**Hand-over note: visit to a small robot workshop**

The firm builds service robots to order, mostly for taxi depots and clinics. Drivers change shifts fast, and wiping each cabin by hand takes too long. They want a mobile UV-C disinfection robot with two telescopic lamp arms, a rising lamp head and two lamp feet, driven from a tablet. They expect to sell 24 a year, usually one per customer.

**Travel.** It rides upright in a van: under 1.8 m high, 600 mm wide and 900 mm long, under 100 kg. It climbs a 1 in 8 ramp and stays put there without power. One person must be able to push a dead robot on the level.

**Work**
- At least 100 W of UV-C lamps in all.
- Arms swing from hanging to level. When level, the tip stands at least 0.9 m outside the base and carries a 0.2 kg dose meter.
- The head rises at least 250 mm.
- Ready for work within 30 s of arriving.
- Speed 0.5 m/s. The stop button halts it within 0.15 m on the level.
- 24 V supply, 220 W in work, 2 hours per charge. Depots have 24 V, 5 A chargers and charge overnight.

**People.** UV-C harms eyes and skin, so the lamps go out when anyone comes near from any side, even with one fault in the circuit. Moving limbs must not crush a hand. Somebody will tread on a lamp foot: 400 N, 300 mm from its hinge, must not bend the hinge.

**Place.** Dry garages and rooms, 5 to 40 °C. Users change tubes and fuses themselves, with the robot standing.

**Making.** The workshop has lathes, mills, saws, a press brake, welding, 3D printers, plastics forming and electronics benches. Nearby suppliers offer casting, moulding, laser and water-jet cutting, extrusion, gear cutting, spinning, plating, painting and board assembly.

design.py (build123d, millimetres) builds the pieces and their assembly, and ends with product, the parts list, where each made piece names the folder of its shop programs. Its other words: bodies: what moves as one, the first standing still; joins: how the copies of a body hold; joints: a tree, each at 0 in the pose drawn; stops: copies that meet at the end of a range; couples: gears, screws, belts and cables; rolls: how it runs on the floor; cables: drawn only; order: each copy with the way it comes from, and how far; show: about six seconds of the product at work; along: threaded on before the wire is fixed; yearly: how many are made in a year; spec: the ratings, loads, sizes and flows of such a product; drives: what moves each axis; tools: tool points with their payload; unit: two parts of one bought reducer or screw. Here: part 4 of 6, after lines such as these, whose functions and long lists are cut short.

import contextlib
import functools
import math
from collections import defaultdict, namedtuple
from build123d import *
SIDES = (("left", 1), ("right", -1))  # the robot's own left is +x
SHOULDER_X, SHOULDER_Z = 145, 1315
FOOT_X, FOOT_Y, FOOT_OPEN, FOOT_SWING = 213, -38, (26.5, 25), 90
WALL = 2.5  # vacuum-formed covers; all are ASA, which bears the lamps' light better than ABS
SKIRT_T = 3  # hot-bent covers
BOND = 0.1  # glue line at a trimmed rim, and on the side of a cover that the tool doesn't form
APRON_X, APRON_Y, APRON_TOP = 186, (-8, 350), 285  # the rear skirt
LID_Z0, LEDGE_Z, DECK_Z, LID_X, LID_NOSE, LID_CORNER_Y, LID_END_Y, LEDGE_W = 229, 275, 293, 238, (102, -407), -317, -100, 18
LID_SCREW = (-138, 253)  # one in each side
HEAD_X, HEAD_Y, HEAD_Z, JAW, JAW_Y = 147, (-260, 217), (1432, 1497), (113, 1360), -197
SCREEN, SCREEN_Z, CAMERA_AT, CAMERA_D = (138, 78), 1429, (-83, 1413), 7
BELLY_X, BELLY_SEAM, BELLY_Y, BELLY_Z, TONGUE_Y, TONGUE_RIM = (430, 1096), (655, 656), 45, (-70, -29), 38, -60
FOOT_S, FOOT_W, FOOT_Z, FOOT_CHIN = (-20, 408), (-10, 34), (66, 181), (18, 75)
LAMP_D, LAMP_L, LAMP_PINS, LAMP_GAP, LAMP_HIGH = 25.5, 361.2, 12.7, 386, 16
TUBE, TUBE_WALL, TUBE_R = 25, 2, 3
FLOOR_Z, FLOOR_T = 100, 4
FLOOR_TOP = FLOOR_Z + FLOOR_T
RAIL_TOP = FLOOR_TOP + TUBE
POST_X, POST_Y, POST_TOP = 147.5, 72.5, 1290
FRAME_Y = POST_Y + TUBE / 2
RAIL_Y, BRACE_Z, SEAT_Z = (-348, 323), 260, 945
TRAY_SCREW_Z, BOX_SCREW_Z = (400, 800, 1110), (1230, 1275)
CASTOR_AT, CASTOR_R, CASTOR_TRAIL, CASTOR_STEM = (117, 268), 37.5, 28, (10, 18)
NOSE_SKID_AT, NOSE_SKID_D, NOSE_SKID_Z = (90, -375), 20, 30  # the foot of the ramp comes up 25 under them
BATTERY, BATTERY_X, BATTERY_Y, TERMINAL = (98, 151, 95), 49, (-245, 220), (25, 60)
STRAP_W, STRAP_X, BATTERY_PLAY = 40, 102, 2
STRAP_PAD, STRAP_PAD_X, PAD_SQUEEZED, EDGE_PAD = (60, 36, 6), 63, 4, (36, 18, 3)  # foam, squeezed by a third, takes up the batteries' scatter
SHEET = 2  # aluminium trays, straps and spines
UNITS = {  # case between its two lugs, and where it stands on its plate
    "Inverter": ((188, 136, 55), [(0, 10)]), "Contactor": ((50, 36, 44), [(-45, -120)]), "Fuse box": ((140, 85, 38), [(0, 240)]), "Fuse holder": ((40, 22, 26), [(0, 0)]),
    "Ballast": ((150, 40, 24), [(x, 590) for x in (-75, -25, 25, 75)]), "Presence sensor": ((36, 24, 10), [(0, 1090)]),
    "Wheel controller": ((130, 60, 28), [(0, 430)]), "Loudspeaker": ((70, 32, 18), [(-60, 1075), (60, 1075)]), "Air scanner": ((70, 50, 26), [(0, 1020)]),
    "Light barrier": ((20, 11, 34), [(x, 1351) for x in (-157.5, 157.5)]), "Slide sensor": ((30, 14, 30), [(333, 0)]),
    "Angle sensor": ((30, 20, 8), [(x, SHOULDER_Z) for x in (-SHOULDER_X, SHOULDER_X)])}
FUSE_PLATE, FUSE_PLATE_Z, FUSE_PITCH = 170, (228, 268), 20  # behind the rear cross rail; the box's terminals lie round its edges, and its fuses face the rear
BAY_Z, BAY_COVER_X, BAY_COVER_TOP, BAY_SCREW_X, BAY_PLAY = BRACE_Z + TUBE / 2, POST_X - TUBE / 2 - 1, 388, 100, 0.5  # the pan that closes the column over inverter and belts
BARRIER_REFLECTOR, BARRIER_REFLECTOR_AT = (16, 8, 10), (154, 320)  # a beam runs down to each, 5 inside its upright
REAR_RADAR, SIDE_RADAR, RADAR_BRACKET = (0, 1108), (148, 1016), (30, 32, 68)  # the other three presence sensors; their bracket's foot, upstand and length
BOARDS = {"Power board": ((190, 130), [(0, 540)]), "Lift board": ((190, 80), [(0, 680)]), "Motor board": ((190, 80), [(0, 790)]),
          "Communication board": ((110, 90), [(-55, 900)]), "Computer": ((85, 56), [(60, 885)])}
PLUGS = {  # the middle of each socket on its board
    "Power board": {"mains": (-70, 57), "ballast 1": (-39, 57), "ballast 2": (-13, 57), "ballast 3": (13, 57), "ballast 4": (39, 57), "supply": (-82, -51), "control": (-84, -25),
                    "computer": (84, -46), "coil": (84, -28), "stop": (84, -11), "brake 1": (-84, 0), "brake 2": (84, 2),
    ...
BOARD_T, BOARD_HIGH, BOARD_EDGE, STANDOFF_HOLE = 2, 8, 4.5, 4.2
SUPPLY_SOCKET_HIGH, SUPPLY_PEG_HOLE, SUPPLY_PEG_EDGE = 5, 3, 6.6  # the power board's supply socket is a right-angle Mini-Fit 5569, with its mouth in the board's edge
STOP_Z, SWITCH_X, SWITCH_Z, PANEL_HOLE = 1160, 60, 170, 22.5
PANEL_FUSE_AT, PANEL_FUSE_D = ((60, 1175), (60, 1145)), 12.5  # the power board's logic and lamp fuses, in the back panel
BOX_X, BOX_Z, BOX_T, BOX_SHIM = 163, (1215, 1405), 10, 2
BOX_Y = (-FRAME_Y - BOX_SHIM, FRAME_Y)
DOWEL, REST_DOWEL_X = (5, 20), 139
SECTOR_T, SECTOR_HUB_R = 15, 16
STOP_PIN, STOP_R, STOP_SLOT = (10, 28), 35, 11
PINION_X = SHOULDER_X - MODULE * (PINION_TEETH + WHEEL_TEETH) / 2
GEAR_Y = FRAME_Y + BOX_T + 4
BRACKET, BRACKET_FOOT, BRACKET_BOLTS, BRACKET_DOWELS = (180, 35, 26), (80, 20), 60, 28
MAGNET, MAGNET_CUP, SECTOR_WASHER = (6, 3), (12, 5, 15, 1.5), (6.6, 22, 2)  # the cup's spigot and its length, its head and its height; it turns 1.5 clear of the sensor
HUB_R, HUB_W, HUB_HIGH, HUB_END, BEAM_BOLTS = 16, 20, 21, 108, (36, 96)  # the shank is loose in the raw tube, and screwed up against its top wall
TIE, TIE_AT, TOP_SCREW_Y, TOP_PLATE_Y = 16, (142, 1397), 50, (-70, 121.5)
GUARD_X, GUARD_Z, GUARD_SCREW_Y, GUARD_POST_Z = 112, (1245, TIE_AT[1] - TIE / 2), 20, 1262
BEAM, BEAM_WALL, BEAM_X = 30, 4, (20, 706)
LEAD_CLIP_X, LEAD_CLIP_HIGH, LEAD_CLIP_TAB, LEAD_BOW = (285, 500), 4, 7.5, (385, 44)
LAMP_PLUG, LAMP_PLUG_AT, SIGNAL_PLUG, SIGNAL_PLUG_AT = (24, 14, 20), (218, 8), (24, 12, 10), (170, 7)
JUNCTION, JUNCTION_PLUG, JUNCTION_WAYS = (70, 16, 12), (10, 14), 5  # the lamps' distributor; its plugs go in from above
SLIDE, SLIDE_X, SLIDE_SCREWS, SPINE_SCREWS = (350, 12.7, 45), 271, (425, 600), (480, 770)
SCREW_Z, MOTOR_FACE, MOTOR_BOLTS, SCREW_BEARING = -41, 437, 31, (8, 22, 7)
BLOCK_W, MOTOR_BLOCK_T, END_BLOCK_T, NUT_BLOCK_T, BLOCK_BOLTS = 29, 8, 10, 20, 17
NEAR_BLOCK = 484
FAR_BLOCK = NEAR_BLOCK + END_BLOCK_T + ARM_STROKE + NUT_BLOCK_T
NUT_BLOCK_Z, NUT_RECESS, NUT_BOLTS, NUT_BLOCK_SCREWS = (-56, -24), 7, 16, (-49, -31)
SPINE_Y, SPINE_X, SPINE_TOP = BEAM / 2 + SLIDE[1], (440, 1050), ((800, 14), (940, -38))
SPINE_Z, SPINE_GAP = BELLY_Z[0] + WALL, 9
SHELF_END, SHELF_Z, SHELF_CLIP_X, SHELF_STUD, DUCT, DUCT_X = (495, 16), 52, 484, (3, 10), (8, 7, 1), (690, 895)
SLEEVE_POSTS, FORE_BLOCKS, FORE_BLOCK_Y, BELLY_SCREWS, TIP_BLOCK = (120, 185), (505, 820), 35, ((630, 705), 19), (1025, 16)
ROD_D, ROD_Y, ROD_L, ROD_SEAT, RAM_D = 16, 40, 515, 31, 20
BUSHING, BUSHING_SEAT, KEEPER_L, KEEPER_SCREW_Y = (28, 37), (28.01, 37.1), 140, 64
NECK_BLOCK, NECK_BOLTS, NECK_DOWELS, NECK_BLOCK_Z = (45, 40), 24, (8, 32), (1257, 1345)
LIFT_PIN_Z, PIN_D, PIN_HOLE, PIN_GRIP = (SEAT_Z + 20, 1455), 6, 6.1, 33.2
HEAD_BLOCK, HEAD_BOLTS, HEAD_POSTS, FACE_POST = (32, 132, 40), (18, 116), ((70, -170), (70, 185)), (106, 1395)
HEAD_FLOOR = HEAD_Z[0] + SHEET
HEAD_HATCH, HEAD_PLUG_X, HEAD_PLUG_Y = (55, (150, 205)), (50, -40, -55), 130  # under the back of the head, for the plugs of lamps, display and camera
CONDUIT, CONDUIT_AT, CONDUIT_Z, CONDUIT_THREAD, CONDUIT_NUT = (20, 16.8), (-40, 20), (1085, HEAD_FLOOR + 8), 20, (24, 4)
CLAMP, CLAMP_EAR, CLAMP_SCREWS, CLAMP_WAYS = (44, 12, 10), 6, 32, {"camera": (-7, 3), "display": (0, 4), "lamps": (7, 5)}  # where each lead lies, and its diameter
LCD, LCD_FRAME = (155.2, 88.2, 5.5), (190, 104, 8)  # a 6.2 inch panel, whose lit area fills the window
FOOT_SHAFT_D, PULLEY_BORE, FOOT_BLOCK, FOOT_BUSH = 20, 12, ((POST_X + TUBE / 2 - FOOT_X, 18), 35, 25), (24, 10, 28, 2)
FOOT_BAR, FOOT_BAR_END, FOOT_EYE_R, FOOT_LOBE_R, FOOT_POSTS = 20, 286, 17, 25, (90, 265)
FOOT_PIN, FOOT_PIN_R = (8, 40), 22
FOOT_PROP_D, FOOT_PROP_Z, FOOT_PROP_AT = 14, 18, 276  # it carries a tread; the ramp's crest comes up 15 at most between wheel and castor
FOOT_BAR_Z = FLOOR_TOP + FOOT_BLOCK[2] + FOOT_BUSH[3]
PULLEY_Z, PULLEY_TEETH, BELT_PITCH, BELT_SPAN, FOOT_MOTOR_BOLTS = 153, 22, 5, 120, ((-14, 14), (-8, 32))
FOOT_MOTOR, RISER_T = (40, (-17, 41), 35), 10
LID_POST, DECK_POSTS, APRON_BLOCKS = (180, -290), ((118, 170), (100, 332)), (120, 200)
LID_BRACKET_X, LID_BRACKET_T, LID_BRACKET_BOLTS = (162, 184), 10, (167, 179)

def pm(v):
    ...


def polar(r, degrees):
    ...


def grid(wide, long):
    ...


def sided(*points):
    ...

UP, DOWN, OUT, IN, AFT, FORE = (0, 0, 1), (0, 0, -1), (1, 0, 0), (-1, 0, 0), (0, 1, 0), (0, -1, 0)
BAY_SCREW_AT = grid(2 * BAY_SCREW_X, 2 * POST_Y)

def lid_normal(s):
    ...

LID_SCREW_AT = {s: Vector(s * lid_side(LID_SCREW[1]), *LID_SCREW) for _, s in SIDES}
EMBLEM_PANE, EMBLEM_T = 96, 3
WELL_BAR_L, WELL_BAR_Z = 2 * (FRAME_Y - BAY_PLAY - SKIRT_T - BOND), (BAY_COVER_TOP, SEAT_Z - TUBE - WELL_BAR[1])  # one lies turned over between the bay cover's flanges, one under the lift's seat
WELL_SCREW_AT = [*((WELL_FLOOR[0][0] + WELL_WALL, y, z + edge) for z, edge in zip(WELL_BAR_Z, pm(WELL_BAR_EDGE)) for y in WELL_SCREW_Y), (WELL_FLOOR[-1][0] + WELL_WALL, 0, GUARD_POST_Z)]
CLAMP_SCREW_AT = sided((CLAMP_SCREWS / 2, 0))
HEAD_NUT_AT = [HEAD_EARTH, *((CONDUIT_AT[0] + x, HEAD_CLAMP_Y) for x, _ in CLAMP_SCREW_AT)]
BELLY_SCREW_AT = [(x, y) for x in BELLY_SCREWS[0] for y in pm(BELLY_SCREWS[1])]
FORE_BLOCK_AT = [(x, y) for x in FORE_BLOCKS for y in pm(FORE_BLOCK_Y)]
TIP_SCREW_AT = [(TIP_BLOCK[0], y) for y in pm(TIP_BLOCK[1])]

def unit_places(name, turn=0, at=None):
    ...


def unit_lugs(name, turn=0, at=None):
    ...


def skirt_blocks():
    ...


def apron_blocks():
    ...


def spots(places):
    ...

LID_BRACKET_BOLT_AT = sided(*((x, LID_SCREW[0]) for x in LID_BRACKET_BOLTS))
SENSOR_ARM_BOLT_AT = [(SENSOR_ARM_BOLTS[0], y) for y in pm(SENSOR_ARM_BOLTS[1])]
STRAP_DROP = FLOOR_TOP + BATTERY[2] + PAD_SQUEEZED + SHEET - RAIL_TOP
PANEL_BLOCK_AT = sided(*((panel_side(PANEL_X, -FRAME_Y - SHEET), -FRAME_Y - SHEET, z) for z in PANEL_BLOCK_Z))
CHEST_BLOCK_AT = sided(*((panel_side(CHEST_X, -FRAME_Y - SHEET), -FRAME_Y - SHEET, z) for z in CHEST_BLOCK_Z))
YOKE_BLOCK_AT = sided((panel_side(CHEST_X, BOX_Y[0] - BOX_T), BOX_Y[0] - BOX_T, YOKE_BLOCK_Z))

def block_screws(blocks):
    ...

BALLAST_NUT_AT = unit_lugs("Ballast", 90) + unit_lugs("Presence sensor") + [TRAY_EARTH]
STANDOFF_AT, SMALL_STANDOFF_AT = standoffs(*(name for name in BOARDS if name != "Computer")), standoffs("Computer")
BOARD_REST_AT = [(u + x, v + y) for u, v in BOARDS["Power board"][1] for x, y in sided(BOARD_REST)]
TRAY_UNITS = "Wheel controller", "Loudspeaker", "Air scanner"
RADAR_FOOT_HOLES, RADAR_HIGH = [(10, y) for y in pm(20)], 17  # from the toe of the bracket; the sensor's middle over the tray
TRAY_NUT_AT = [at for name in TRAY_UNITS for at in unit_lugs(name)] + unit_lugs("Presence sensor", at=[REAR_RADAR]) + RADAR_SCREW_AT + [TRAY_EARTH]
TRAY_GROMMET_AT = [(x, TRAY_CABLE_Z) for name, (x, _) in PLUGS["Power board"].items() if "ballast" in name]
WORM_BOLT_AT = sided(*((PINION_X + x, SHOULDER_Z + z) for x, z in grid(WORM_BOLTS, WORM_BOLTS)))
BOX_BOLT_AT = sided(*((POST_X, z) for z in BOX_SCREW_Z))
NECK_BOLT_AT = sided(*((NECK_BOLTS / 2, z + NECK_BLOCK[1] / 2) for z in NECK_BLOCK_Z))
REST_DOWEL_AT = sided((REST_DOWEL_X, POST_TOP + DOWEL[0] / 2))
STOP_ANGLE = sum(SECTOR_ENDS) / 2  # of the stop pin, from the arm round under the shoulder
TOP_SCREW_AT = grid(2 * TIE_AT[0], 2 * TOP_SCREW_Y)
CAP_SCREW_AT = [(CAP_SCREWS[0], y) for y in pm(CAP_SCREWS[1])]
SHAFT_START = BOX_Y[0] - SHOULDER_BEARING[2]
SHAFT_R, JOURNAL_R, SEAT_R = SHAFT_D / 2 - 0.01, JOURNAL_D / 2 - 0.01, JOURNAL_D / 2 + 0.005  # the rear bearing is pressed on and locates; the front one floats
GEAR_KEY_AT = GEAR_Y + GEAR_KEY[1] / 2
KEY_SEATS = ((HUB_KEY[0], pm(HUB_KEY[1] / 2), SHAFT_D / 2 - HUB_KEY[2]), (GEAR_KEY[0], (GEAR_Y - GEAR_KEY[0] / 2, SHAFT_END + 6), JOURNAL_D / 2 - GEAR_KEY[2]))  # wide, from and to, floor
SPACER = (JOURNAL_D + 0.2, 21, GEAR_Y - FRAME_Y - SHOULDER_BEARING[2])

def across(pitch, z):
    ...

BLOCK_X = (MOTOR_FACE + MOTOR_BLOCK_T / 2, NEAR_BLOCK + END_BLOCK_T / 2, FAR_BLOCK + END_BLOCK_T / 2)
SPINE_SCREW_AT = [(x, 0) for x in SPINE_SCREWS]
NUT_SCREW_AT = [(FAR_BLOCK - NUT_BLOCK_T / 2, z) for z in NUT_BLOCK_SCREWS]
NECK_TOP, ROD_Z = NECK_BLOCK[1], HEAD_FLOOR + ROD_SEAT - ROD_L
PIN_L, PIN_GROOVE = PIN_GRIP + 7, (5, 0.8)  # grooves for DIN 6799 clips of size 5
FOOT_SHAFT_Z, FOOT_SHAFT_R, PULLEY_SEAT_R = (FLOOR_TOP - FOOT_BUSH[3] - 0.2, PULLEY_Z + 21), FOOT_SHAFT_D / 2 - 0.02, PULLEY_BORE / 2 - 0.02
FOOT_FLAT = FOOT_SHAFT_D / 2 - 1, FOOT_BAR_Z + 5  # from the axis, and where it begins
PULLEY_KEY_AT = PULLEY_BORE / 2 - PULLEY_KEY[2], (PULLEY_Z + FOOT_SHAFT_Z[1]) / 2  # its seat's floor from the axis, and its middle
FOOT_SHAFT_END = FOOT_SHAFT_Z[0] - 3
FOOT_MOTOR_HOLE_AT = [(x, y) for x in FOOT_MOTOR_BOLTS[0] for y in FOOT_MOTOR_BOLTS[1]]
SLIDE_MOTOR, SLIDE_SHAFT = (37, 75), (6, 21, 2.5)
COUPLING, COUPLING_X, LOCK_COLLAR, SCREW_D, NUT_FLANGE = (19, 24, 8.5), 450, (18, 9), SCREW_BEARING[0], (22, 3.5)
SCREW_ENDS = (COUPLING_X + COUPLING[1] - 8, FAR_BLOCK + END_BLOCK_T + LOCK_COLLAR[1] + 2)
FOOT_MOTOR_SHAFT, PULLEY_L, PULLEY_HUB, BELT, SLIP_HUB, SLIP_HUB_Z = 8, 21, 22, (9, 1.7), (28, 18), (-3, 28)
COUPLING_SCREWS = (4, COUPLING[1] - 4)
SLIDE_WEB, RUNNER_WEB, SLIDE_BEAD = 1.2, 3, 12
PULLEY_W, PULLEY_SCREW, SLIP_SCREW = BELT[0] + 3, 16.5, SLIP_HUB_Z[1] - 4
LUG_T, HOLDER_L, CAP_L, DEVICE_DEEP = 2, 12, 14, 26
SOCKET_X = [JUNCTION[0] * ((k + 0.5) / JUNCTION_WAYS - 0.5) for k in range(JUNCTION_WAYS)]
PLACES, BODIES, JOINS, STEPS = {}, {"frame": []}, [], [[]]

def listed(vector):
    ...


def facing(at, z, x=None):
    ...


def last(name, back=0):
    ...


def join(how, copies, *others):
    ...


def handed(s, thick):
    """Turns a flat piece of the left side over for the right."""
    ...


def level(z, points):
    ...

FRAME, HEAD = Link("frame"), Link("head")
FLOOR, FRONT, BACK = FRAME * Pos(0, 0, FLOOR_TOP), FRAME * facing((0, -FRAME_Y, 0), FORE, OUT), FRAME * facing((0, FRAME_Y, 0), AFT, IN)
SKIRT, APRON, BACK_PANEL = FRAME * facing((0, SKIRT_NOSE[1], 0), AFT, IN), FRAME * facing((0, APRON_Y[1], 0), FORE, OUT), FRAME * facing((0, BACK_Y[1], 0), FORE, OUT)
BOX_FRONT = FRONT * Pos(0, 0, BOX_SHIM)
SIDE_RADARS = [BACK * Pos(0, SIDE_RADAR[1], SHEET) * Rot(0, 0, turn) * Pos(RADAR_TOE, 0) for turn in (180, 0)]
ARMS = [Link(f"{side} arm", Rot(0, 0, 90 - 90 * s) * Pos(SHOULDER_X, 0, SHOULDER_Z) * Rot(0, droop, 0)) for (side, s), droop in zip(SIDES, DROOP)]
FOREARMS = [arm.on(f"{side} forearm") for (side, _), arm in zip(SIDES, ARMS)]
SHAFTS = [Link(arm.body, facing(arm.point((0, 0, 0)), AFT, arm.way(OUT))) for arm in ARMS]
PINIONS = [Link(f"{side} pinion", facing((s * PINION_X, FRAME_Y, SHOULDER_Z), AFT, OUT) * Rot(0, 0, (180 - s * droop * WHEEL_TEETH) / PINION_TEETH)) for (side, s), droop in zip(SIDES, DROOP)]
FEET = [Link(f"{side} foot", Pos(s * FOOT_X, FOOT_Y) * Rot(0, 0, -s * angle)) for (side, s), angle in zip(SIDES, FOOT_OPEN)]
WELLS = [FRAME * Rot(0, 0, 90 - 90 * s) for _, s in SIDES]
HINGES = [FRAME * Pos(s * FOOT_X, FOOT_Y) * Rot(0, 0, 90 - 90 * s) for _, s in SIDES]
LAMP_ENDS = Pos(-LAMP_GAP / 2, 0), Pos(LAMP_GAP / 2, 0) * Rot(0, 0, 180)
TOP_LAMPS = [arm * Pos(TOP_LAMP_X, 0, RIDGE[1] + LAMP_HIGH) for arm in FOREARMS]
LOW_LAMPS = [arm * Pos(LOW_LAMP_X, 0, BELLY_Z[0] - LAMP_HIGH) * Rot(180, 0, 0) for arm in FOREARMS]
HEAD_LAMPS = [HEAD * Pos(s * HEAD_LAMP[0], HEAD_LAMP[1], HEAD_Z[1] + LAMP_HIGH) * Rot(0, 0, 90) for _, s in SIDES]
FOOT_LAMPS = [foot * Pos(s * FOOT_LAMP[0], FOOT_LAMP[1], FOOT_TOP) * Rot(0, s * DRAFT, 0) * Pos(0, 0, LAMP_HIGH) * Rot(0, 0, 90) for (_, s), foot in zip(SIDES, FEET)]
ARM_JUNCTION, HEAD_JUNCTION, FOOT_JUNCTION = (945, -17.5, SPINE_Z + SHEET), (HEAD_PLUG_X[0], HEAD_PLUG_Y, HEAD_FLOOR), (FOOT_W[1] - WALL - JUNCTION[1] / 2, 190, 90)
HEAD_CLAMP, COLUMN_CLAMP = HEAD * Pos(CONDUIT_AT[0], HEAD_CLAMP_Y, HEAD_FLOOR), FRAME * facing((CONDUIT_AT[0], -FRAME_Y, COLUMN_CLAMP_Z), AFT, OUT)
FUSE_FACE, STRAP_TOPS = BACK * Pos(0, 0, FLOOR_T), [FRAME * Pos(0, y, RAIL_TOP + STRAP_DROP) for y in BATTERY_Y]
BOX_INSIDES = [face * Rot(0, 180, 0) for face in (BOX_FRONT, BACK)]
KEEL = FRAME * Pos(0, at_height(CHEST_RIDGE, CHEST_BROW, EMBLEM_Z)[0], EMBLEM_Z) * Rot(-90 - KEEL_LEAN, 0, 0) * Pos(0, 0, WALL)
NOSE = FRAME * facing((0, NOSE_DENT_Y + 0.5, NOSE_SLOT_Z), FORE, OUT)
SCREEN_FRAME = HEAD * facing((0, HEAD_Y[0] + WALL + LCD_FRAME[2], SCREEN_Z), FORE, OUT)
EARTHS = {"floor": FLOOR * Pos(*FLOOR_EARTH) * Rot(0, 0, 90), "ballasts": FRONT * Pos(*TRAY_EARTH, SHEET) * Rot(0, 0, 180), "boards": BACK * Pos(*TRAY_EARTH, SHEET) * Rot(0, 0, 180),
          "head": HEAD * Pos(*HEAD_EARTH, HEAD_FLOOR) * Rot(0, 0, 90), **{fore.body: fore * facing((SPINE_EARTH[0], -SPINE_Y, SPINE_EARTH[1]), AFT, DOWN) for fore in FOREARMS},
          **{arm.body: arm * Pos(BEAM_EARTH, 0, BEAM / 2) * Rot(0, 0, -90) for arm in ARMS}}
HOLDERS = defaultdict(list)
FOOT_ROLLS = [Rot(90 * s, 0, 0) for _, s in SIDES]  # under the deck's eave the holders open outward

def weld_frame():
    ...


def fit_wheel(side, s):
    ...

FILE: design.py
def fit_castor(side, s):
    castor = FRAME * Pos(s * CASTOR_AT[0], CASTOR_AT[1])
    roller = castor.on(f"{side} castor wheel").place("Castor wheel", facing((-12.8, CASTOR_TRAIL, CASTOR_R), OUT))
    castor.step(castor.place("Castor stem") + castor.on(f"{side} castor").place("Castor fork") + roller, (0, 0, -30))
    castor.fit("Castor nut", (0, 0, 20), Pos(0, 0, FLOOR_TOP))
    x, y = s * NOSE_SKID_AT[0], NOSE_SKID_AT[1]
    FRAME.fit("Nose skid", (0, 0, -30), Pos(x, y, NOSE_SKID_Z))
    FRAME.screw("Button screw M5x12", UP, (x, y, FLOOR_TOP))


def fit_magnet(end, shaft):
    """end: the shaft's end face, looking outward."""
    end.fit("Magnet", (0, 0, 10), Pos(0, 0, MAGNET_CUP[3] - MAGNET[1]), glue=end.fit("Magnet cup", (0, 0, 12), press=shaft)[0])


def fit_foot_drive(side, s, hinge, foot):
    housing = last("Foot block", s > 0)
    hinge.fit("Foot bush", (0, 0, 15), Pos(0, 0, FLOOR_TOP + FOOT_BLOCK[2]), press=housing)
    hinge.fit("Foot bush", (0, 0, -15), facing((0, 0, FLOOR_TOP), DOWN), press=housing)
    hinge.fit("Foot stop pin", (0, 0, 30), Pos(-FOOT_PIN_R, 0, FLOOR_TOP), press=housing)
    with foot.aside(f"{side} foot shaft", (0, 0, -90)):
        fit_magnet(foot * facing((0, 0, FOOT_SHAFT_END), DOWN), foot.fit("Foot shaft", None)[0])
    foot.fit("Foot spine", (0, 0, 48), Pos(0, 0, FOOT_BAR_Z) * Rot(0, 0, 90 - 90 * s) * handed(s, FOOT_BAR))
    foot.set_screw("Set screw M6x8", FORE, (0, 0, FOOT_BAR_Z + FOOT_BAR / 2), FOOT_FLAT[0])
    foot.fit("Foot prop", (0, 0, -30), Pos(0, FOOT_PROP_AT, FOOT_PROP_Z))
    foot.screw("Cap screw M6x30", UP, (0, FOOT_PROP_AT, FOOT_BAR_Z + FOOT_BAR))
    under = hinge * facing((0, 0, FLOOR_Z - FLOOR_T), DOWN, OUT)
    with under.aside(f"{side} foot sensor", (0, 0, 20)):
        hinge.fit("Sensor arm", None, Pos(0, 0, FLOOR_Z - FLOOR_T))
        fit_unit(under, "Angle sensor", "Pan screw M3x6", 90, [(0, 0)])
    under.screw("Button screw M4x10", UP, *level(0, SENSOR_ARM_BOLT_AT))
    motor = FLOOR * Pos(s * (FOOT_X - BELT_SPAN), FOOT_Y, RISER_T)
    output = motor.on(f"{side} foot pulley")
    motor.fit("Motor riser", (0, 0, 20), Pos(0, 0, -RISER_T))
    motor.step(motor.place("Foot motor") + output.place("Foot motor shaft"), (0, 0, 40))
    motor.screw("Cap screw M4x20", DOWN, *level(-RISER_T - FLOOR_T, FOOT_MOTOR_HOLE_AT))
    seat = foot * Rot(0, 0, -90)
    seat.fit("Pulley key", (10, 0, 0), Pos(PULLEY_KEY_AT[0], 0, PULLEY_KEY_AT[1]))
    for name, link, z, radius in (("Foot pulley", seat * Pos(0, 0, PULLEY_Z), PULLEY_SCREW, PULLEY_SEAT_R),
                                  ("Motor pulley", output * Pos(0, 0, PULLEY_Z - FLOOR_TOP - RISER_T), SLIP_SCREW, FOOT_MOTOR_SHAFT / 2)):
        link.fit(name, (0, 0, 35))
        link.set_screw("Set screw M4x5", FORE, (0, 0, z), radius)
    hinge.step(hinge.place("Foot belt", Pos(0, 0, PULLEY_Z + 1.5)), in_place="wound")  # a closed belt, slipped on with the motor slid in


def fit_unit(plate_face, name, screw, turn=0, at=None):
    plate_face.fit(name, (0, 0, 20), *unit_places(name, turn, at))
    plate_face.screw(screw, UP, *level(LUG_T, unit_lugs(name, turn, at)))


def fit_clinch_nuts(plate_face, plate_copy, *points):
    """From behind a sheet whose face is z = 0."""
    plate_face.fit("Clinch nut", (0, 0, -10), *(facing((*at, -SHEET), DOWN) for at in points), press=plate_copy)


def fit_earth(name):
    EARTHS[name].fit("Earth tag", (0, 0, 8))
    EARTHS[name].screw("Button screw M4x6", UP, (0, 0, LUG_T))


def fit_cable_clamp(seat):
    seat.fit("Cable clamp", (0, 0, 15))
    seat.screw("Button screw M4x10", UP, *level(CLAMP_EAR, CLAMP_SCREW_AT))


def fit_supply():
    FLOOR.step(FLOOR.place("Inverter", *unit_places("Inverter", 90)), (0, 0, 40), (0, 230, 0))
    FLOOR.screw("Button screw M4x6", UP, *level(LUG_T, unit_lugs("Inverter", 90)))
    fit_unit(FLOOR, "Contactor", "Button screw M4x6")
    fit_unit(FUSE_FACE, "Fuse box", "Button screw M4x6")
    fit_earth("floor")
    fences = (f"Cross rail-{n}" for n in range(1, 5))
    for y, top in zip(BATTERY_Y, STRAP_TOPS):
        for way in pm(1):
            face = y + way * (BATTERY[1] / 2 + BATTERY_PLAY)
            FLOOR.fit("Edge pad", (0, -way * 10, 0), *(facing((x, face, TUBE / 2), (0, -way, 0), OUT) for x in pm(BATTERY_X)), glue=next(fences))
        for x in pm(BATTERY_X):
            FLOOR.fit("Battery", (0, 0, 40), Pos(x, y) * Rot(0, 0, 180 * (y > 0)))
        with FRAME.aside(f"battery strap {BATTERY_Y.index(y) + 1}", (0, 0, 80)):
            strap = FRAME.fit("Battery strap", None, facing((0, y, RAIL_TOP + STRAP_DROP), DOWN, OUT))[0]
            fit_clinch_nuts(top, strap, *unit_lugs("Fuse holder"))
            fit_unit(top, "Fuse holder", "Button screw M4x6")
            FLOOR.fit("Strap pad", (0, 0, -20), *(Pos(x, y, BATTERY[2] + PAD_SQUEEZED - STRAP_PAD[2]) for x in pm(STRAP_PAD_X)), glue=strap)
            for way in pm(1):
                FLOOR.fit("Edge pad", (-way * 10, 0, 0), facing((way * (STRAP_X - SHEET), y, BATTERY[2] - EDGE_PAD[1]), (-way, 0, 0), AFT), glue=strap)
        FRAME.screw("Button screw M5x10", UP, *sided((POST_X, y, RAIL_TOP + SHEET)))


def fit_device(panel, name, at):
    panel.fit(name, (0, 0, -DEVICE_DEEP - 5), facing((*at, 0), DOWN, OUT))
    panel.fit("Panel nut", (0, 0, DEVICE_DEEP), Pos(*at, SKIRT_T))

def fit_base_covers():
    def from_below(points):
        FRAME.screw("Tapping screw 4.2x16", DOWN, *level(FLOOR_Z, points))

    with FRAME.aside("skirt", (0, 0, 170)):
        FLOOR.fit("Skirt block", (0, 0, 150), *skirt_blocks(), glue=SKIRT.fit("Skirt", None)[0])
    with FRAME.aside("apron", (0, 0, 150)):
        FLOOR.fit("Skirt block", (0, 0, 200), *apron_blocks(), glue=APRON.fit("Apron", None)[0])
        fit_device(APRON, "Main switch", (SWITCH_X, SWITCH_Z))
        fit_device(APRON, "Charge socket", (-SWITCH_X, SWITCH_Z))
    from_below(spots(skirt_blocks() + apron_blocks()))
    FLOOR.fit("Lid post", (0, 0, 30), *(Pos(*at) for at in sided(LID_POST)))
    from_below(sided(LID_POST))
    FRAME.fit("Lid bracket", (0, 0, 30), *(facing((0, LID_SCREW[0] + s * LID_BRACKET_T / 2, 0), (0, -s, 0), (s, 0, 0)) for _, s in SIDES))
    FRAME.screw("Cap screw M4x12", DOWN, *level(FLOOR_Z, LID_BRACKET_BOLT_AT))
    FLOOR.fit("Deck post", (0, 0, 30), *(Pos(*at) for at in sided(*DECK_POSTS)))
    FRAME.screw("Button screw M5x12", DOWN, *level(FLOOR_Z, sided(*DECK_POSTS)))
    with FRAME.aside("bay cover", (0, -200, 0)):
        FRAME.fit("Well bar", (0, 0, 30), Pos(0, 0, WELL_BAR_Z[0]) * Rot(180, 0, 0), glue=FRAME.fit("Bay cover", None, Pos(0, 0, BAY_Z) * Rot(0, 0, 90))[0])
    FRAME.screw("Button screw M5x10", UP, *level(BAY_Z + SKIRT_T, BAY_SCREW_AT), travel=BAY_COVER_TOP - BAY_Z + 20)
    for n, (x, y) in enumerate(grid(2 * BARRIER_REFLECTOR_AT[0], 2 * POST_Y - TUBE), 1):
        inward = 0, -math.copysign(1, y), 0
        FRAME.fit("Barrier reflector", Vector(inward) * 10, facing((x, y, BARRIER_REFLECTOR_AT[1]), inward, OUT), glue=f"Upright-{n}")
    with FRAME.aside("collar", (0, 0, POST_TOP)):
        FRAME.fit("Collar block", (0, 0, -30), *(Rot(0, 0, turn) for turn in (0, 180)), glue=FRAME.fit("Collar", None)[0])
    FRAME.screw("Button screw M5x20", UP, *sided((POST_X, 0, BRACE_Z + TUBE / 2 + BOX_T)))


def fit_lid_and_deck():
    """They come off the standing robot for its fuses and batteries."""
    with FRAME.aside("lid", (0, -320, 0)):
        NOSE.fit("Range sensor", (0, 0, -15), glue=FRAME.fit("Lid", None)[0])
    for s, at in LID_SCREW_AT.items():
        FRAME.screw("Button screw M4x10", lid_normal(s), at)
    with FRAME.aside("deck", (0, 500, 0)):
        FRAME.fit("Tail", (0, 40, 0), glue=FRAME.fit("Deck", None)[0])
    FRAME.screw("Button screw M5x12", UP, *level(DECK_Z + WALL, sided(*DECK_POSTS)), travel=20)


def fit_lift_pin(link, z):
    pin = link * facing((0, 0, z), IN, FORE)
    pin.fit("Lift pin", (0, 0, -PIN_L))
    pin.fit("Lift pin clip", (-12, 0, 0), *(Rot(turn, 0, 0) * Pos(0, 0, PIN_GRIP / 2 + 0.05) for turn in (0, 180)), snap=last("Lift pin"))


def fit_column():
    FRAME.step(FRAME.place("Lift actuator", Pos(0, 0, LIFT_PIN_Z[0])) + HEAD.place("Lift ram", Pos(0, 0, LIFT_PIN_Z[0])), (0, 0, 30))
    fit_lift_pin(FRAME, LIFT_PIN_Z[0])
    FRAME.fit("Well bar", (0, 0, -30), Pos(0, 0, WELL_BAR_Z[1]))
    FRAME.fit("Bar sleeve", (0, 0, -30), Pos(0, 0, WELL_BAR_Z[1]))
    FRAME.screw("Button screw M5x35", DOWN, (0, 0, WELL_BAR_Z[1]))
    rail_screws = sided(*((POST_X, z, SHEET) for z in TRAY_SCREW_Z))
    with FRONT.aside("ballast plate", (0, 0, 30)):
        fit_clinch_nuts(FRONT * Pos(0, 0, SHEET), FRONT.fit("Ballast plate", None)[0], *BALLAST_NUT_AT)
        fit_clinch_nuts(COLUMN_CLAMP, last("Ballast plate"), *CLAMP_SCREW_AT)
        fit_cable_clamp(COLUMN_CLAMP)
        fit_unit(FRONT * Pos(0, 0, SHEET), "Ballast", "Button screw M4x6", 90)
        fit_unit(FRONT * Pos(0, 0, SHEET), "Presence sensor", "Button screw M4x6")
        fit_earth("ballasts")
    FRONT.screw("Button screw M5x10", UP, *rail_screws)
    with BACK.aside("board tray", (0, 0, 30)):
        BACK.fit("Standoff", (0, 0, -10), *(Pos(*at) for at in STANDOFF_AT), press=BACK.fit("Board tray", None)[0])
        BACK.fit("Small standoff", (0, 0, -10), *(Pos(*at) for at in SMALL_STANDOFF_AT), press=last("Board tray"))
        BACK.fit("Board rest", (0, 0, 12), *(Pos(*at) for at in BOARD_REST_AT), snap=last("Board tray"))
        fit_clinch_nuts(BACK * Pos(0, 0, SHEET), last("Board tray"), *TRAY_NUT_AT)
        BACK.fit("Sheet grommet", (0, 0, 10), *(Pos(*at) for at in TRAY_GROMMET_AT), snap=last("Board tray"))
        fit_earth("boards")
        for name, (_, spots_on_tray) in BOARDS.items():
            BACK.fit(name, (0, 0, 20), *(Pos(*at, BOARD_HIGH) for at in spots_on_tray))
        BACK.screw("Pan screw M3x6", UP, *level(BOARD_HIGH + BOARD_T, STANDOFF_AT))
        BACK.screw("Pan screw M2.5x6", UP, *level(BOARD_HIGH + BOARD_T, SMALL_STANDOFF_AT))
        for name in TRAY_UNITS:
            fit_unit(BACK * Pos(0, 0, SHEET), name, "Button screw M4x6")
        fit_unit(BACK * Pos(0, 0, SHEET), "Presence sensor", "Button screw M4x6", at=[REAR_RADAR])
        for (side, _), toe in zip(SIDES, SIDE_RADARS):
            with toe.aside(f"{side} presence sensor", (0, 0, 20)):
                upstand = toe * facing((RADAR_BRACKET[0], 0, RADAR_HIGH), OUT, AFT)
                fit_clinch_nuts(upstand, toe.fit("Sensor bracket", None)[0], *unit_lugs("Presence sensor", at=[(0, 0)]))
                fit_unit(upstand, "Presence sensor", "Button screw M4x6", at=[(0, 0)])
            toe.screw("Button screw M4x6", UP, *level(SHEET, RADAR_FOOT_HOLES))
    BACK.fit("Pillar", (0, 0, 12), *(Pos(*at) for at in rail_screws))


def fit_neck_block(z):
    seat = FRAME.fit("Neck block", None, Pos(0, 0, z))[0]
    for end, way in zip(BOX_Y, (FORE, AFT)):
        FRAME.fit("Dowel", Vector(way) * 15, *(facing((0, end, z + up), way) * Pos(0, 0, -DOWEL[1] / 2) for up in NECK_DOWELS), press=seat)
    FRAME.fit("Ball bushing", (0, 0, 40), *(Pos(0, y, z + NECK_TOP - BUSHING_SEAT[1]) for y in pm(ROD_Y)))
    FRAME.fit("Bushing keeper", (0, 0, 10), Pos(0, 0, z + NECK_TOP))
    FRAME.screw("Button screw M4x10", UP, *((0, y, z + NECK_TOP + SHEET) for y in pm(KEEPER_SCREW_Y)))


def fit_shoulder_box():
    def plate_with_bearings(face, name):
        seat = face.fit(name, None)[0]
        face.fit("Dowel", (0, 0, -15), *(Pos(*at, -DOWEL[1] / 2) for at in REST_DOWEL_AT), press=seat)
        fit_unit(BOX_INSIDES[face is BACK], "Light barrier", "Pan screw M3x6", 90)
        order = SHAFTS if face is BOX_FRONT else SHAFTS[::-1]
        return {shaft.body: (face * Pos(x, SHOULDER_Z)).bearing("Shoulder bearing", shaft.body, seat, (0, 0, -10)) for shaft, x in zip(order, pm(-SHOULDER_X))}

    def bolt(face, points):
        face.screw("Button screw M5x20", UP, *level(BOX_T, points))

    with FRAME.aside("shoulder box", (0, 0, 300)):
        rear = plate_with_bearings(BACK, "Shoulder plate")
        for (_, s), pinion in zip(SIDES, PINIONS):
            BACK.step(BACK.place("Shoulder motor", Pos(-s * PINION_X, SHOULDER_Z)) + pinion.place("Shoulder motor shaft"), (0, 0, -40))
        bolt(BACK, WORM_BOLT_AT)
        for name, z in zip(("lower", "upper"), NECK_BLOCK_Z):
            with FRAME.aside(f"{name} neck block", (0, -30, 0)):
                fit_neck_block(z)
        for (side, s), well in zip(SIDES, WELLS):
            with FRAME.aside(f"{side} shoulder tie", (0, -30, 0)):
                FRAME.fit("Shoulder tie", None, Pos(s * TIE_AT[0], 0, TIE_AT[1]))
                with well.aside(f"{side} shoulder guard", (0, 0, -20)):
                    guard = well.fit("Shoulder guard", None, facing((GUARD_X, 0, GUARD_Z[0]), OUT, UP))[0]
                    well.fit("Short post", (-20, 0, 0), facing((GUARD_X, 0, GUARD_POST_Z), IN), glue=guard)
                well.screw("Button screw M4x10", DOWN, *((TIE_AT[0], y, GUARD_Z[1] - SKIRT_T) for y in pm(GUARD_SCREW_Y)))
        bolt(BACK, NECK_BOLT_AT + sided(TIE_AT))
        axles = {}
        for (_, s), shaft in zip(SIDES, SHAFTS):
            with shaft.aside(f"{shaft.body} shaft", (0, 0, -30)):
                axles[shaft.body] = shaft.fit("Shoulder shaft", None)
                shaft.fit("Hub key", (10, 0, 0), Pos(KEY_SEATS[0][2], 0))
                shaft.fit("Arm hub", (0, 0, -110), Pos(0, 0, -HUB_W / 2) * handed(s, HUB_W))
                shaft.set_screw("Set screw M6x6", IN, (0, 0, 0), SHAFT_R)
        with BOX_FRONT.aside("front shoulder plate", (0, 0, 15)):
            plate_with_bearings(BOX_FRONT, "Front shoulder plate")
        bolt(BOX_FRONT, NECK_BOLT_AT + sided(TIE_AT))
        for shaft in SHAFTS:
            join("press", axles[shaft.body], rear[shaft.body])
            fit_magnet(shaft * facing((0, 0, SHAFT_START), DOWN), axles[shaft.body][0])
        fit_unit(BOX_FRONT * Pos(0, 0, BOX_T), "Angle sensor", "Pan screw M3x6", 90)
    bolt(BACK, BOX_BOLT_AT)
    for x, z in BOX_BOLT_AT:
        (FRONT * Pos(x, z) * Rot(0, 0, 180 * (x < 0))).fit("Box shim", (30, 0, 0))
    bolt(BOX_FRONT, BOX_BOLT_AT)


def fit_shoulder_gears():
    for (side, s), shaft in zip(SIDES, SHAFTS):
        shaft.fit("Sector spacer", (0, 0, 26), Pos(0, 0, GEAR_Y - SPACER[2]))
        shaft.fit("Sector key", (10, 0, 0), Pos(KEY_SEATS[1][2], 0, GEAR_KEY_AT))
        with shaft.aside(f"{side} sector", (0, 0, 20)):
            sector = shaft.fit("Sector", None, Pos(0, 0, GEAR_Y) * handed(s, SECTOR_T))[0]
            shaft.fit("Shoulder stop pin", (0, 0, -20), Pos(*polar(STOP_R, s * STOP_ANGLE), GEAR_Y + SECTOR_T - STOP_PIN[1]), press=sector)
        shaft.fit("Sector washer", (0, 0, 10), Pos(0, 0, GEAR_Y + SECTOR_T))
        shaft.screw("Button screw M6x12", UP, (0, 0, GEAR_Y + SECTOR_T + SECTOR_WASHER[2]))
    foot = BACK * Pos(0, SHOULDER_Z, BOX_T)
    with foot.aside("pinions", (0, 0, 30)):
        bracket = foot.fit("Pinion bracket", None)[0]
        foot.fit("Dowel", (0, 0, -15), *(Pos(*at) for at in across(BRACKET_DOWELS, -DOWEL[1] / 2)), press=bracket)
        for (_, s), pinion in zip(SIDES, PINIONS):
            inner = (foot * Pos(-s * PINION_X, 0, BRACKET_FOOT[1])).bearing("Pinion bearing", pinion.body, bracket, (0, 0, -10))
            pinion.fit("Pinion", (0, 0, -10), Pos(0, 0, GEAR_Y - FRAME_Y), press=inner)
    foot.screw("Button screw M5x20", UP, *across(BRACKET_BOLTS, BOX_T))
    top = FRAME * Pos(0, 0, BOX_Z[1] + SHEET)
    with top.aside("top plate", (0, 0, 70)):
        fit_clinch_nuts(top, top.fit("Top plate", None, Pos(0, 0, -SHEET))[0], *CAP_SCREW_AT)
    top.screw("Button screw M4x6", UP, *level(0, TOP_SCREW_AT))


def fit_lamp_seat(lamp, lugs, covers, roll=Location()):
    for end, name, cover in zip(LAMP_ENDS, lugs, covers):
        with lamp.aside(f"lamp lug {len(PLACES.get('Lamp holder', ())) + 1}", (0, 0, 25)):
            seat = lamp.fit(name, None, end)[0]
            HOLDERS[tuple(lamp.point((0, 0, 0)))] += (lamp * roll * end).fit("Lamp holder", (15, 0, 0), glue=seat)  # bedded in silicone, so that it can be drawn and renewed
        join("glue", [seat], cover)
    lamp.fit("Reflector", (0, 0, 20), Pos(0, 0, BOND - LAMP_HIGH), glue=covers[1])  # by acrylic tape, which lets the cover grow when warm


def fit_head():
    with HEAD.aside("head plate", (0, 0, BOX_Z[1] + 15 - ROD_Z)):
        floor = HEAD.fit("Head plate", None, facing((0, 0, HEAD_FLOOR), DOWN, FORE))[0]
        HEAD.fit("Head block", (0, 0, 20), Pos(0, 0, HEAD_FLOOR))
        HEAD.screw("Button screw M5x10", DOWN, *level(HEAD_Z[0], grid(*HEAD_BOLTS)))
        HEAD.fit("Lamp junction", (0, 0, 30), Pos(*HEAD_JUNCTION), glue=floor)
        HEAD.fit("Signal plug", (0, 0, 20), *(Pos(x, HEAD_PLUG_Y, HEAD_FLOOR) * Rot(0, 0, 90) for x in HEAD_PLUG_X[1:]), glue=floor)
        fit_clinch_nuts(HEAD * Pos(0, 0, HEAD_FLOOR), floor, *HEAD_NUT_AT)
        fit_earth("head")
        fit_cable_clamp(HEAD_CLAMP)
        conduit = HEAD * Pos(*CONDUIT_AT)
        with conduit.aside("conduit", (0, 0, -20)):
            conduit.fit("Conduit", None)
            conduit.fit("Conduit nut", (0, 0, CONDUIT_THREAD), Pos(0, 0, HEAD_Z[0] - CONDUIT_NUT[1]))
        conduit.fit("Conduit nut", (0, 0, 15), Pos(0, 0, HEAD_FLOOR))
        HEAD.fit("Guide rod", (0, 0, -ROD_SEAT - 10), *(Pos(0, y, ROD_Z) for y in pm(ROD_Y)))
        HEAD.screw("Cap screw M6x20", UP, *((0, y, HEAD_FLOOR + HEAD_BLOCK[2]) for y in pm(ROD_Y)))
    fit_lift_pin(HEAD, LIFT_PIN_Z[1])
    with HEAD.aside("head shell", (0, 0, 150)):
        face = HEAD.fit("Face", None)[0]
        with SCREEN_FRAME.aside("display", (0, 0, -70)):
            holder = SCREEN_FRAME.fit("Display frame", None)[0]
            SCREEN_FRAME.fit("Display", (0, 0, 10), Pos(0, 0, LCD_FRAME[2] - LCD[2]), glue=holder)
        join("glue", [holder], face)
        HEAD.fit("Camera", (0, 70, 0), facing((CAMERA_AT[0], HEAD_Y[0], CAMERA_AT[1]), FORE), glue=face)
        HEAD.fit("Cover post", (0, 65, 0), *(facing((x, JAW_Y, z), FORE) for x, z in sided(FACE_POST)), glue=face)
        top = HEAD.fit("Head top", (0, 30, 0), glue=face)[0]
        HEAD.fit("Cover post", (0, 0, -65), *(Pos(*at, HEAD_FLOOR) for at in sided(*HEAD_POSTS)), glue=top)
        HEAD.fit("Crest", (0, 0, 30), glue=top)
        for lamp in HEAD_LAMPS:
            fit_lamp_seat(lamp, ("Head lug", "Lamp lug"), (face, top))
    HEAD.screw("Tapping screw 4.2x16", DOWN, *level(HEAD_Z[0], sided(*HEAD_POSTS)))
    HEAD.screw("Tapping screw 4.2x16", AFT, *((x, JAW_Y + SHEET, z) for x, z in sided(FACE_POST)))


def fit_column_covers():
    def with_blocks(name, points):
        cover = FRAME.fit(name, None)[0]
        FRAME.fit("Panel block", (0, 45, 0), *(Pos(*at) * Rot(0, 180 * (at[0] < 0), 0) for at in points), glue=cover)

    with FRAME.aside("lower panel", (0, 0, 27), (0, -70, 0)):
        with_blocks("Lower panel", PANEL_BLOCK_AT)
    with FRAME.aside("chest", (0, -70, 0)):
        with_blocks("Chest", CHEST_BLOCK_AT)
        pane = KEEL.fit("Emblem pane", (0, 0, 30), glue=last("Chest"))[0]
        KEEL.fit("Emblem light", (0, 0, 30), Pos(0, 0, EMBLEM_T), glue=pane)
    FRONT.screw("Tapping screw 4.2x16", DOWN, *level(0, block_screws(PANEL_BLOCK_AT + CHEST_BLOCK_AT)))
    with FRAME.aside("yoke", (0, -50, 0)):
        with_blocks("Yoke", YOKE_BLOCK_AT)
    BOX_FRONT.screw("Tapping screw 4.2x25", DOWN, *level(0, block_screws(YOKE_BLOCK_AT)), travel=215)
    with FRAME.aside("back panel", (0, 0, 15), (0, 70, 0)):
        BACK_PANEL.fit("Back panel", None)
        fit_device(BACK_PANEL, "Stop button", (0, STOP_Z))
        BACK_PANEL.fit("Panel fuse holder", (0, 0, -45), *(facing((*at, 0), DOWN, OUT) for at in PANEL_FUSE_AT), snap=last("Back panel"))
    BACK_PANEL.screw("Button screw M5x10", DOWN, *sided(*((POST_X, z, 0) for z in TRAY_SCREW_Z)))
    with FRAME.aside("shoulder cover", (50, 0, 0)):
        FRAME.fit("Cap block", (0, 0, -25), glue=FRAME.fit("Shoulder cover", None)[0])
    FRAME.screw("Button screw M4x10", UP, *level(BOX_Z[1] + SHEET + 6, CAP_SCREW_AT))


def fit_wells():
    """They go in from the sides, over the collar and under the shoulders, and come out again for the screws of the front covers."""
    for well in WELLS:
        well.step(well.place("Arm well"), (25, 0, 14), (250, 0, 0))
        well.screw("Tapping screw 4.2x16", OUT, *WELL_SCREW_AT)


def fit_slide_drive(side, arm, fore):
    spindle = arm * facing((0, 0, SCREW_Z), OUT, AFT)
    turning, riding = spindle.on(f"{side} screw"), spindle.on(fore.body)

    def hang(x):
        arm.screw("Cap screw M4x40", UP, *((x, y, BEAM / 2) for y in pm(BLOCK_BOLTS / 2)))

    def bearing_block(place):
        seat = spindle.fit("Bearing block", None, place)[0]
        return (spindle * place * Pos(0, 0, END_BLOCK_T - SCREW_BEARING[2])).bearing("Screw bearing", turning.body, seat, (0, 0, 10))

    with arm.aside(f"{side} slide motor", (0, 0, -30)):
        spindle.fit("Motor block", None, Pos(0, 0, MOTOR_FACE))
        spindle.step(spindle.place("Slide motor", Pos(0, 0, MOTOR_FACE)) + turning.place("Slide motor shaft", Pos(0, 0, MOTOR_FACE)), (0, 0, -25))
        spindle.screw("Cap screw M3x12", UP, *((0, y, MOTOR_FACE + MOTOR_BLOCK_T) for y in pm(MOTOR_BOLTS / 2)))
    hang(BLOCK_X[0])
    coupling = turning * Pos(0, 0, COUPLING_X)
    coupling.fit("Coupling", (0, 0, 12))
    coupling.set_screw("Set screw M4x6", FORE, (0, 0, COUPLING_SCREWS[0]), SLIDE_SHAFT[2])
    with arm.aside(f"{side} near bearing", (0, 0, -45)):
        bearing_block(Pos(0, 0, NEAR_BLOCK + END_BLOCK_T) * Rot(0, 180, 0))
    hang(BLOCK_X[1])
    near = turning * Pos(0, 0, NEAR_BLOCK) * Rot(0, 180, 0)
    near.fit("Lock collar", (0, -40, 0))
    with spindle.aside(f"{side} lead screw", (0, 0, 35)):
        flange = FAR_BLOCK - NUT_RECESS
        spindle.step(turning.place("Lead screw") + riding.place("Lead nut", Pos(0, 0, flange)))
        riding.fit("Nut block", (0, 0, SCREW_ENDS[0] - FAR_BLOCK - 5), Pos(0, 0, FAR_BLOCK - NUT_BLOCK_T))
        riding.screw("Cap screw M3x10", UP, *sided((NUT_BOLTS / 2, 0, flange + NUT_FLANGE[1])))
        with spindle.aside(f"{side} far bearing", (0, 0, 25)):
            bearing_block(Pos(0, 0, FAR_BLOCK))
        collar = turning * Pos(0, 0, FAR_BLOCK + END_BLOCK_T)
        collar.fit("Lock collar", (0, 0, 15))
        collar.set_screw("Set screw M4x5", FORE, (0, 0, 5), SCREW_D / 2)
    hang(BLOCK_X[2])
    near.set_screw("Set screw M4x5", FORE, (0, 0, 5), SCREW_D / 2)
    coupling.set_screw("Set screw M4x5", FORE, (0, 0, COUPLING_SCREWS[1]), SCREW_D / 2)


def fit_forearm(side, fore, top_lamp, low_lamp):
    for name, out in (("Left spine", AFT), ("Right spine", FORE)):
        place = Pos(0, 0, SPINE_Z) * Rot(0, 0, -90)
        if out == AFT:
            fore.fit(name, Vector(out) * 25, place)
        else:
            with fore.aside(f"{side} earthed spine", Vector(out) * 25):
                fit_clinch_nuts(EARTHS[fore.body], fore.fit(name, None, place)[0], (0, 0))
                fit_earth(fore.body)
                fore.fit("Lamp junction", (0, 0, 30), Pos(*ARM_JUNCTION), glue=last(name))
                stud = fore * Pos(SHELF_CLIP_X, -LEAD_CLIP_TAB, SHELF_Z)
                stud.fit("Shelf stud", (0, 0, -15), Pos(0, 0, -SHEET), press=last(name))
                fore.fit("Lead clip", (0, 0, 15), Pos(SHELF_CLIP_X, 0, SHELF_Z))
                stud.fit("Lock nut", (0, 0, 10), Pos(0, 0, LUG_T))
        y = out[1] * (SPINE_Y + SHEET)
        fore.screw("Button screw M4x6", out, *((x, y, z) for x, z in SPINE_SCREW_AT))
        fore.screw("Button screw M4x10", out, *((x, y, z) for x, z in NUT_SCREW_AT))
    with fore.aside(f"{side} forearm bottom", (0, 0, -45)):
        belly = fore.fit("Forearm bottom", None)[0]
        fore.fit("Lead duct", (0, 0, 45), Pos(0, 0, SPINE_Z), glue=belly)
        fit_lamp_seat(low_lamp, ("Lamp lug", "Short lug"), (belly, belly))
    fore.fit("Forearm hatch", (0, 0, -45))
    fore.screw("Tapping screw 2.9x9.5", DOWN, *level(BELLY_Z[0], BELLY_SCREW_AT))
    with fore.aside(f"{side} forearm top", (0, 0, 135)):
        top = fore.fit("Forearm top", None)[0]
        fore.fit("Forearm block", (0, 0, -35), *(Pos(x, 0) * Rot(0, 0, turn) for x in FORE_BLOCKS for turn in (0, 180)), glue=top)
        fit_lamp_seat(top_lamp, ("Root lug", "Lamp lug"), (top, top))
    with fore.aside(f"{side} arm tip", (0, 0, 60)):  # it covers the junction, which lies open from above while both lamps are plugged in
        fore.fit("Tip block", (0, 0, -65), glue=fore.fit("Arm tip", None)[0])
        fore.fit("Meter holder", (0, 0, 30), glue=last("Arm tip"))
    fore.screw("Tapping screw 2.9x13", DOWN, *level(BELLY_Z[0], FORE_BLOCK_AT + TIP_SCREW_AT))

def fit_arm(k, side, s):
    arm, fore = ARMS[k], FOREARMS[k]
    with arm.aside(f"{side} arm", (HUB_END, 0, 0)):
        beam = arm.fit("Beam", None)[0]
        arm.fit("Lead clip", (0, 0, 15), *(Pos(x, 0, BEAM / 2) for x in LEAD_CLIP_X))
        arm.screw("Pan screw M3x6", UP, *((x, -LEAD_CLIP_TAB, BEAM / 2 + LUG_T) for x in LEAD_CLIP_X))
        arm.fit("Lamp plug", (0, 0, 15), Pos(LAMP_PLUG_AT[0], -s * LAMP_PLUG_AT[1], BEAM / 2), glue=beam)
        arm.fit("Signal plug", (0, s * 15, 0), *(facing((SIGNAL_PLUG_AT[0], s * BEAM / 2, z), (0, s, 0), OUT) for z in pm(SIGNAL_PLUG_AT[1])), glue=beam)
        fit_earth(arm.body)
        for turn in (0, 180):
            flank = arm * Rot(turn, 0, 0) * Pos(0, BEAM / 2)
            flank.step(flank.place("Slide rail") + flank.on(fore.body).place("Slide runner"), (0, 20, 0))
            flank.screw("Button screw M4x6", AFT, *((x, SLIDE_WEB, 0) for x in SLIDE_SCREWS), travel=20)
        fit_unit(arm * Rot(180, 0, 0) * Pos(0, 0, BEAM / 2), "Slide sensor", "Pan screw M3x6")
        fit_slide_drive(side, arm, fore)
        fit_forearm(side, fore, TOP_LAMPS[k], LOW_LAMPS[k])
    arm.screw("Button screw M6x16", UP, *((x, 0, BEAM / 2) for x in BEAM_BOLTS))
    with arm.aside(f"{side} upper arm cover", (0, 0, 12), (25, 0, 20), (0, 0, 25)):
        arm.fit("Cover post", (0, 0, -95), *(Pos(x, 0, BEAM / 2) for x in SLEEVE_POSTS), glue=arm.fit("Upper arm cover", None)[0])
    arm.screw("Tapping screw 4.2x16", DOWN, *((x, 0, BEAM / 2 - BEAM_WALL) for x in SLEEVE_POSTS), travel=50)


def fit_foot(side, s, foot, lamp, roll):
    middle = FOOT_BAR_Z + FOOT_BAR / 2
    with foot.aside(f"{side} foot shell", (s * 70, 0, 0)):
        shell = foot.fit(f"{side.capitalize()} foot shell", None)[0]
        foot.fit("Short post", (-s * 45, 0, 0), *(facing((s * FOOT_BAR / 2, y, middle), (s, 0, 0)) for y in FOOT_POSTS), glue=shell)
        foot.fit("Lamp junction", (-s * 45, 0, 0), Pos(s * FOOT_JUNCTION[0], *FOOT_JUNCTION[1:]) * Rot(0, 0, 90), glue=shell)
        fit_lamp_seat(lamp, ("Short lug", "Short lug"), (shell, shell), roll)
    foot.fit("Foot back", (-s * 8, 0, 0), facing((s * (FOOT_W[0] - SKIRT_T / 2) - SKIRT_T / 2, 0, 0), OUT, AFT))
    foot.screw("Tapping screw 4.2x38", (-s, 0, 0), *((s * (FOOT_W[0] - SKIRT_T), y, middle) for y in FOOT_POSTS))


def fit_lamp(lamp):
    glass, caps = lamp.place("UV lamp"), lamp.place("UV lamp cap", *LAMP_ENDS)
    lamp.step(glass + caps, (0, 0, 30), turn={"at": lamp.point((0, 0, 0)), "axis": lamp.way(OUT), "angle": 90})
    join("glue", caps, *glass)  # cemented on by the tube's maker
    for cap, holder in zip(caps, HOLDERS[tuple(lamp.point((0, 0, 0)))]):
        join("snap", [cap], holder)  # a quarter turn past the contacts' detents


def build():
    weld_frame()
    for (side, s), hinge, foot in zip(SIDES, HINGES, FEET):
        fit_castor(side, s)
        fit_foot_drive(side, s, hinge, foot)
    fit_supply()
    fit_base_covers()
    for side, s in SIDES:
        fit_wheel(side, s)
    fit_column()
    fit_shoulder_box()
    fit_shoulder_gears()
    fit_column_covers()
    fit_head()
    fit_wells()
    for k, (side, s) in enumerate(SIDES):
        fit_arm(k, side, s)
        fit_foot(side, s, FEET[k], FOOT_LAMPS[k], FOOT_ROLLS[k])
    fit_lid_and_deck()
    for lamp in TOP_LAMPS + LOW_LAMPS + HEAD_LAMPS + [lamp * roll for lamp, roll in zip(FOOT_LAMPS, FOOT_ROLLS)]:
        fit_lamp(lamp)


build()


# ================================================================ cables
# Each is drawn as one sheath with all its cores; each end has a keyed plug. Those plugs, and the ties that hold the cables to frame and trays, are left undrawn
BEND, RED, GREEN, LEAD = 3.5, "red rubber", "green rubber", 3  # bend radius in diameters
CABLES = []


def cable(d, *runs, finish="black rubber"):
    """runs: a link, then the corners of the way on it."""
    corners = [(link.body, Vector(link.point(at))) for link, *points in runs for at in points]
    ways = [(b - a).normalized() for (_, a), (_, b) in zip(corners, corners[1:])]
    through = [(*corners[0], ways[0])]
    for (body, at), before, after in zip(corners[1:], ways, ways[1:]):
        back = BEND * d * math.tan(math.radians(before.get_angle(after) / 2))
        through += [(body, at - before * back, before), (body, at + after * back, after)] if back > 1 else [(body, at, after)]
    through.append((*corners[-1], ways[-1]))
    CABLES.append({"d": d, "finish": finish, "through": [[body, listed(at), listed(way)] for body, at, way in through]})


def wire(d, *points, **words):
    cable(d, (FRAME, *points), **words)


def moved(at, x=None, y=None, z=None):
    return tuple(old if new is None else new for old, new in zip(at, (x, y, z)))


def plug(board_name, socket):
    (u, v), (x, y) = BOARDS[board_name][1][0], PLUGS[board_name][socket]
    return tuple(BACK.point((u + x, v + y, BOARD_HIGH + BOARD_T)))


def riser(start, lane, y, z):
    """From a socket to its lane beside the boards, and along that to the height z."""
    return [start, moved(start, y=y), moved(start, lane, y), (lane, y, z)]


def patch(d, start, end, y, lane=None):
    wire(d, *(riser(start, lane, y, end[2]) if lane else [start, moved(start, y=y)]), moved(end, y=y), end)


def hop(d, start, end, z, **words):
    wire(d, start, moved(start, z=z), moved(end, z=z), end, **words)


def unit_top(name, x, y):
    u, v = UNITS[name][1][0]
    return u + x, v + y, FLOOR_TOP + UNITS[name][0][2]


def junction_plug(junction, k):
    x, y, z = junction
    return x + SOCKET_X[k], y, z + JUNCTION[2] + JUNCTION_PLUG[1]


def device_top(x):
    return x, APRON_Y[1] - DEVICE_DEEP + 6, SWITCH_Z + 7.5


CROSSING_Z, UNDER_MOTOR_Z, MOTOR_REAR = 1203, 1168, MOTOR_FACE - SLIDE_MOTOR[1]


def behind_well(start, lane, y, x, z=UNDER_MOTOR_Z):
    """Up its lane, and forward under the shoulder motor to x, behind the arm's well."""
    return [*riser(start, lane, y, z), (x, POST_Y, z)]


def to_front(start, lane, y, x, end_y):
    """On from there, and over the ballast plate."""
    return [*behind_well(start, lane, y, x), (x, 0, UNDER_MOTOR_Z), (x, -POST_Y + 8, CROSSING_Z), (x, end_y, CROSSING_Z)]


def wire_supply():
    (long, high, _), ((_, middle),) = UNITS["Fuse box"]

    def edge(column, way, y=112):
        """A terminal in the fuse box's upper or lower edge."""
        return FUSE_PITCH * column, y, middle + way * high / 2

    def end(way, row):
        return way * long / 2, 112, middle + FUSE_PITCH * row

    def holder(k, x, way):
        return STRAP_TOPS[k].point((x, way * UNITS["Fuse holder"][0][1] / 2, 18))

    def branch(d, socket, lane, y, z, way):
        wire(d, *riser(socket, lane, y, z), moved(way, z=z), way)

    minus = []
    for k, (y, way) in enumerate(zip(BATTERY_Y, (1, -1))):
        tabs = [(u + x, y + way * TERMINAL[1], FLOOR_TOP + BATTERY[2] + 6) for u in pm(BATTERY_X) for x in pm(TERMINAL[0])]
        hop(5, *tabs[1:3], 224, finish=RED)
        fuse = holder(k, 10, way)
        wire(5, tabs[3], moved(tabs[3], z=fuse[2]), moved(fuse, y=fuse[1] + way * 22), fuse, finish=RED)
        minus.append(tabs[0])
    front, rear, z = holder(0, -10, 1), holder(1, -10, -1), 223
    wire(5, front, moved(front, y=-212), (-48, -196, z), (-48, 20, z), (-78, 60, 212), (-78, 138, 212), (-48, 150, z), (-48, 181, z), moved(rear, y=187), rear, finish=RED)
    out, switch = holder(1, -10, 1), device_top(SWITCH_X - 4)
    wire(7, out, moved(out, y=262), moved(switch, z=out[2]), switch, finish=RED)
    for d, start, way, finish in ((7, device_top(SWITCH_X + 4), end(1, 1), RED), (5, device_top(-SWITCH_X), end(-1, 1), "black rubber"), (5, minus[1], end(-1, 0), "black rubber")):
        beside = moved(way, math.copysign(long / 2 + BEND * d + 1, way[0]))
        wire(d, start, moved(start, z=way[2]), moved(beside, y=138 + 8 * (d - 5)), beside, way, finish=finish)
    way = edge(-3, -1)
    wire(5, minus[0], moved(minus[0], z=224), (-66, -140, 224), (-62, -60, 179), moved(way, z=179), way)
    hop(7, edge(-1, -1), unit_top("Contactor", 10, 10), 173, finish=RED)
    hop(7, unit_top("Contactor", -5, -10), edge(-2, -1), 173, finish=RED)
    for column, finish in ((0, RED), (1, "black rubber")):
        hop(3.5, edge(column, -1), unit_top("Inverter", FUSE_PITCH * column - 10, 30), 184, finish=finish)
    socket, way = plug("Power board", "supply"), edge(0, 1, 107)
    mouth = moved(socket, BOARDS["Power board"][0][0] / 2, socket[1] + SUPPLY_SOCKET_HIGH)
    wire(3, socket, mouth, moved(mouth, 125), (125, 92, 325), moved(way, z=325), way)
    for k, name in enumerate(("Lift board", "Motor board")):
        branch(6, plug(name, "supply"), 128 + 7 * k, 117, 316 - 8 * k, edge(1 + k, 1, 117))
    (_, wide, _), ((_, z),) = UNITS["Wheel controller"]
    for column, finish in ((-1, RED), (-2, "black rubber")):
        way = edge(column, 1, 105)
        wire(5, moved(way, z=z - wide / 2), way, finish=finish)
    coil = unit_top("Contactor", -18, 10)
    branch(3, plug("Power board", "coil"), -106, 107, 200, coil)
    wire(3, *riser(plug("Power board", "stop"), -139, 107, STOP_Z), (-7.5, 107, STOP_Z))
    for name, lane, (x, z) in zip(("logic fuse", "lamp fuse"), (139, 135), PANEL_FUSE_AT):
        wire(3, *riser(plug("Power board", name), lane, 107, z), (x + PANEL_FUSE_D / 2, 107, z))
    branch(5, plug("Power board", "mains"), 126, 119, 180, unit_top("Inverter", 50, 80))
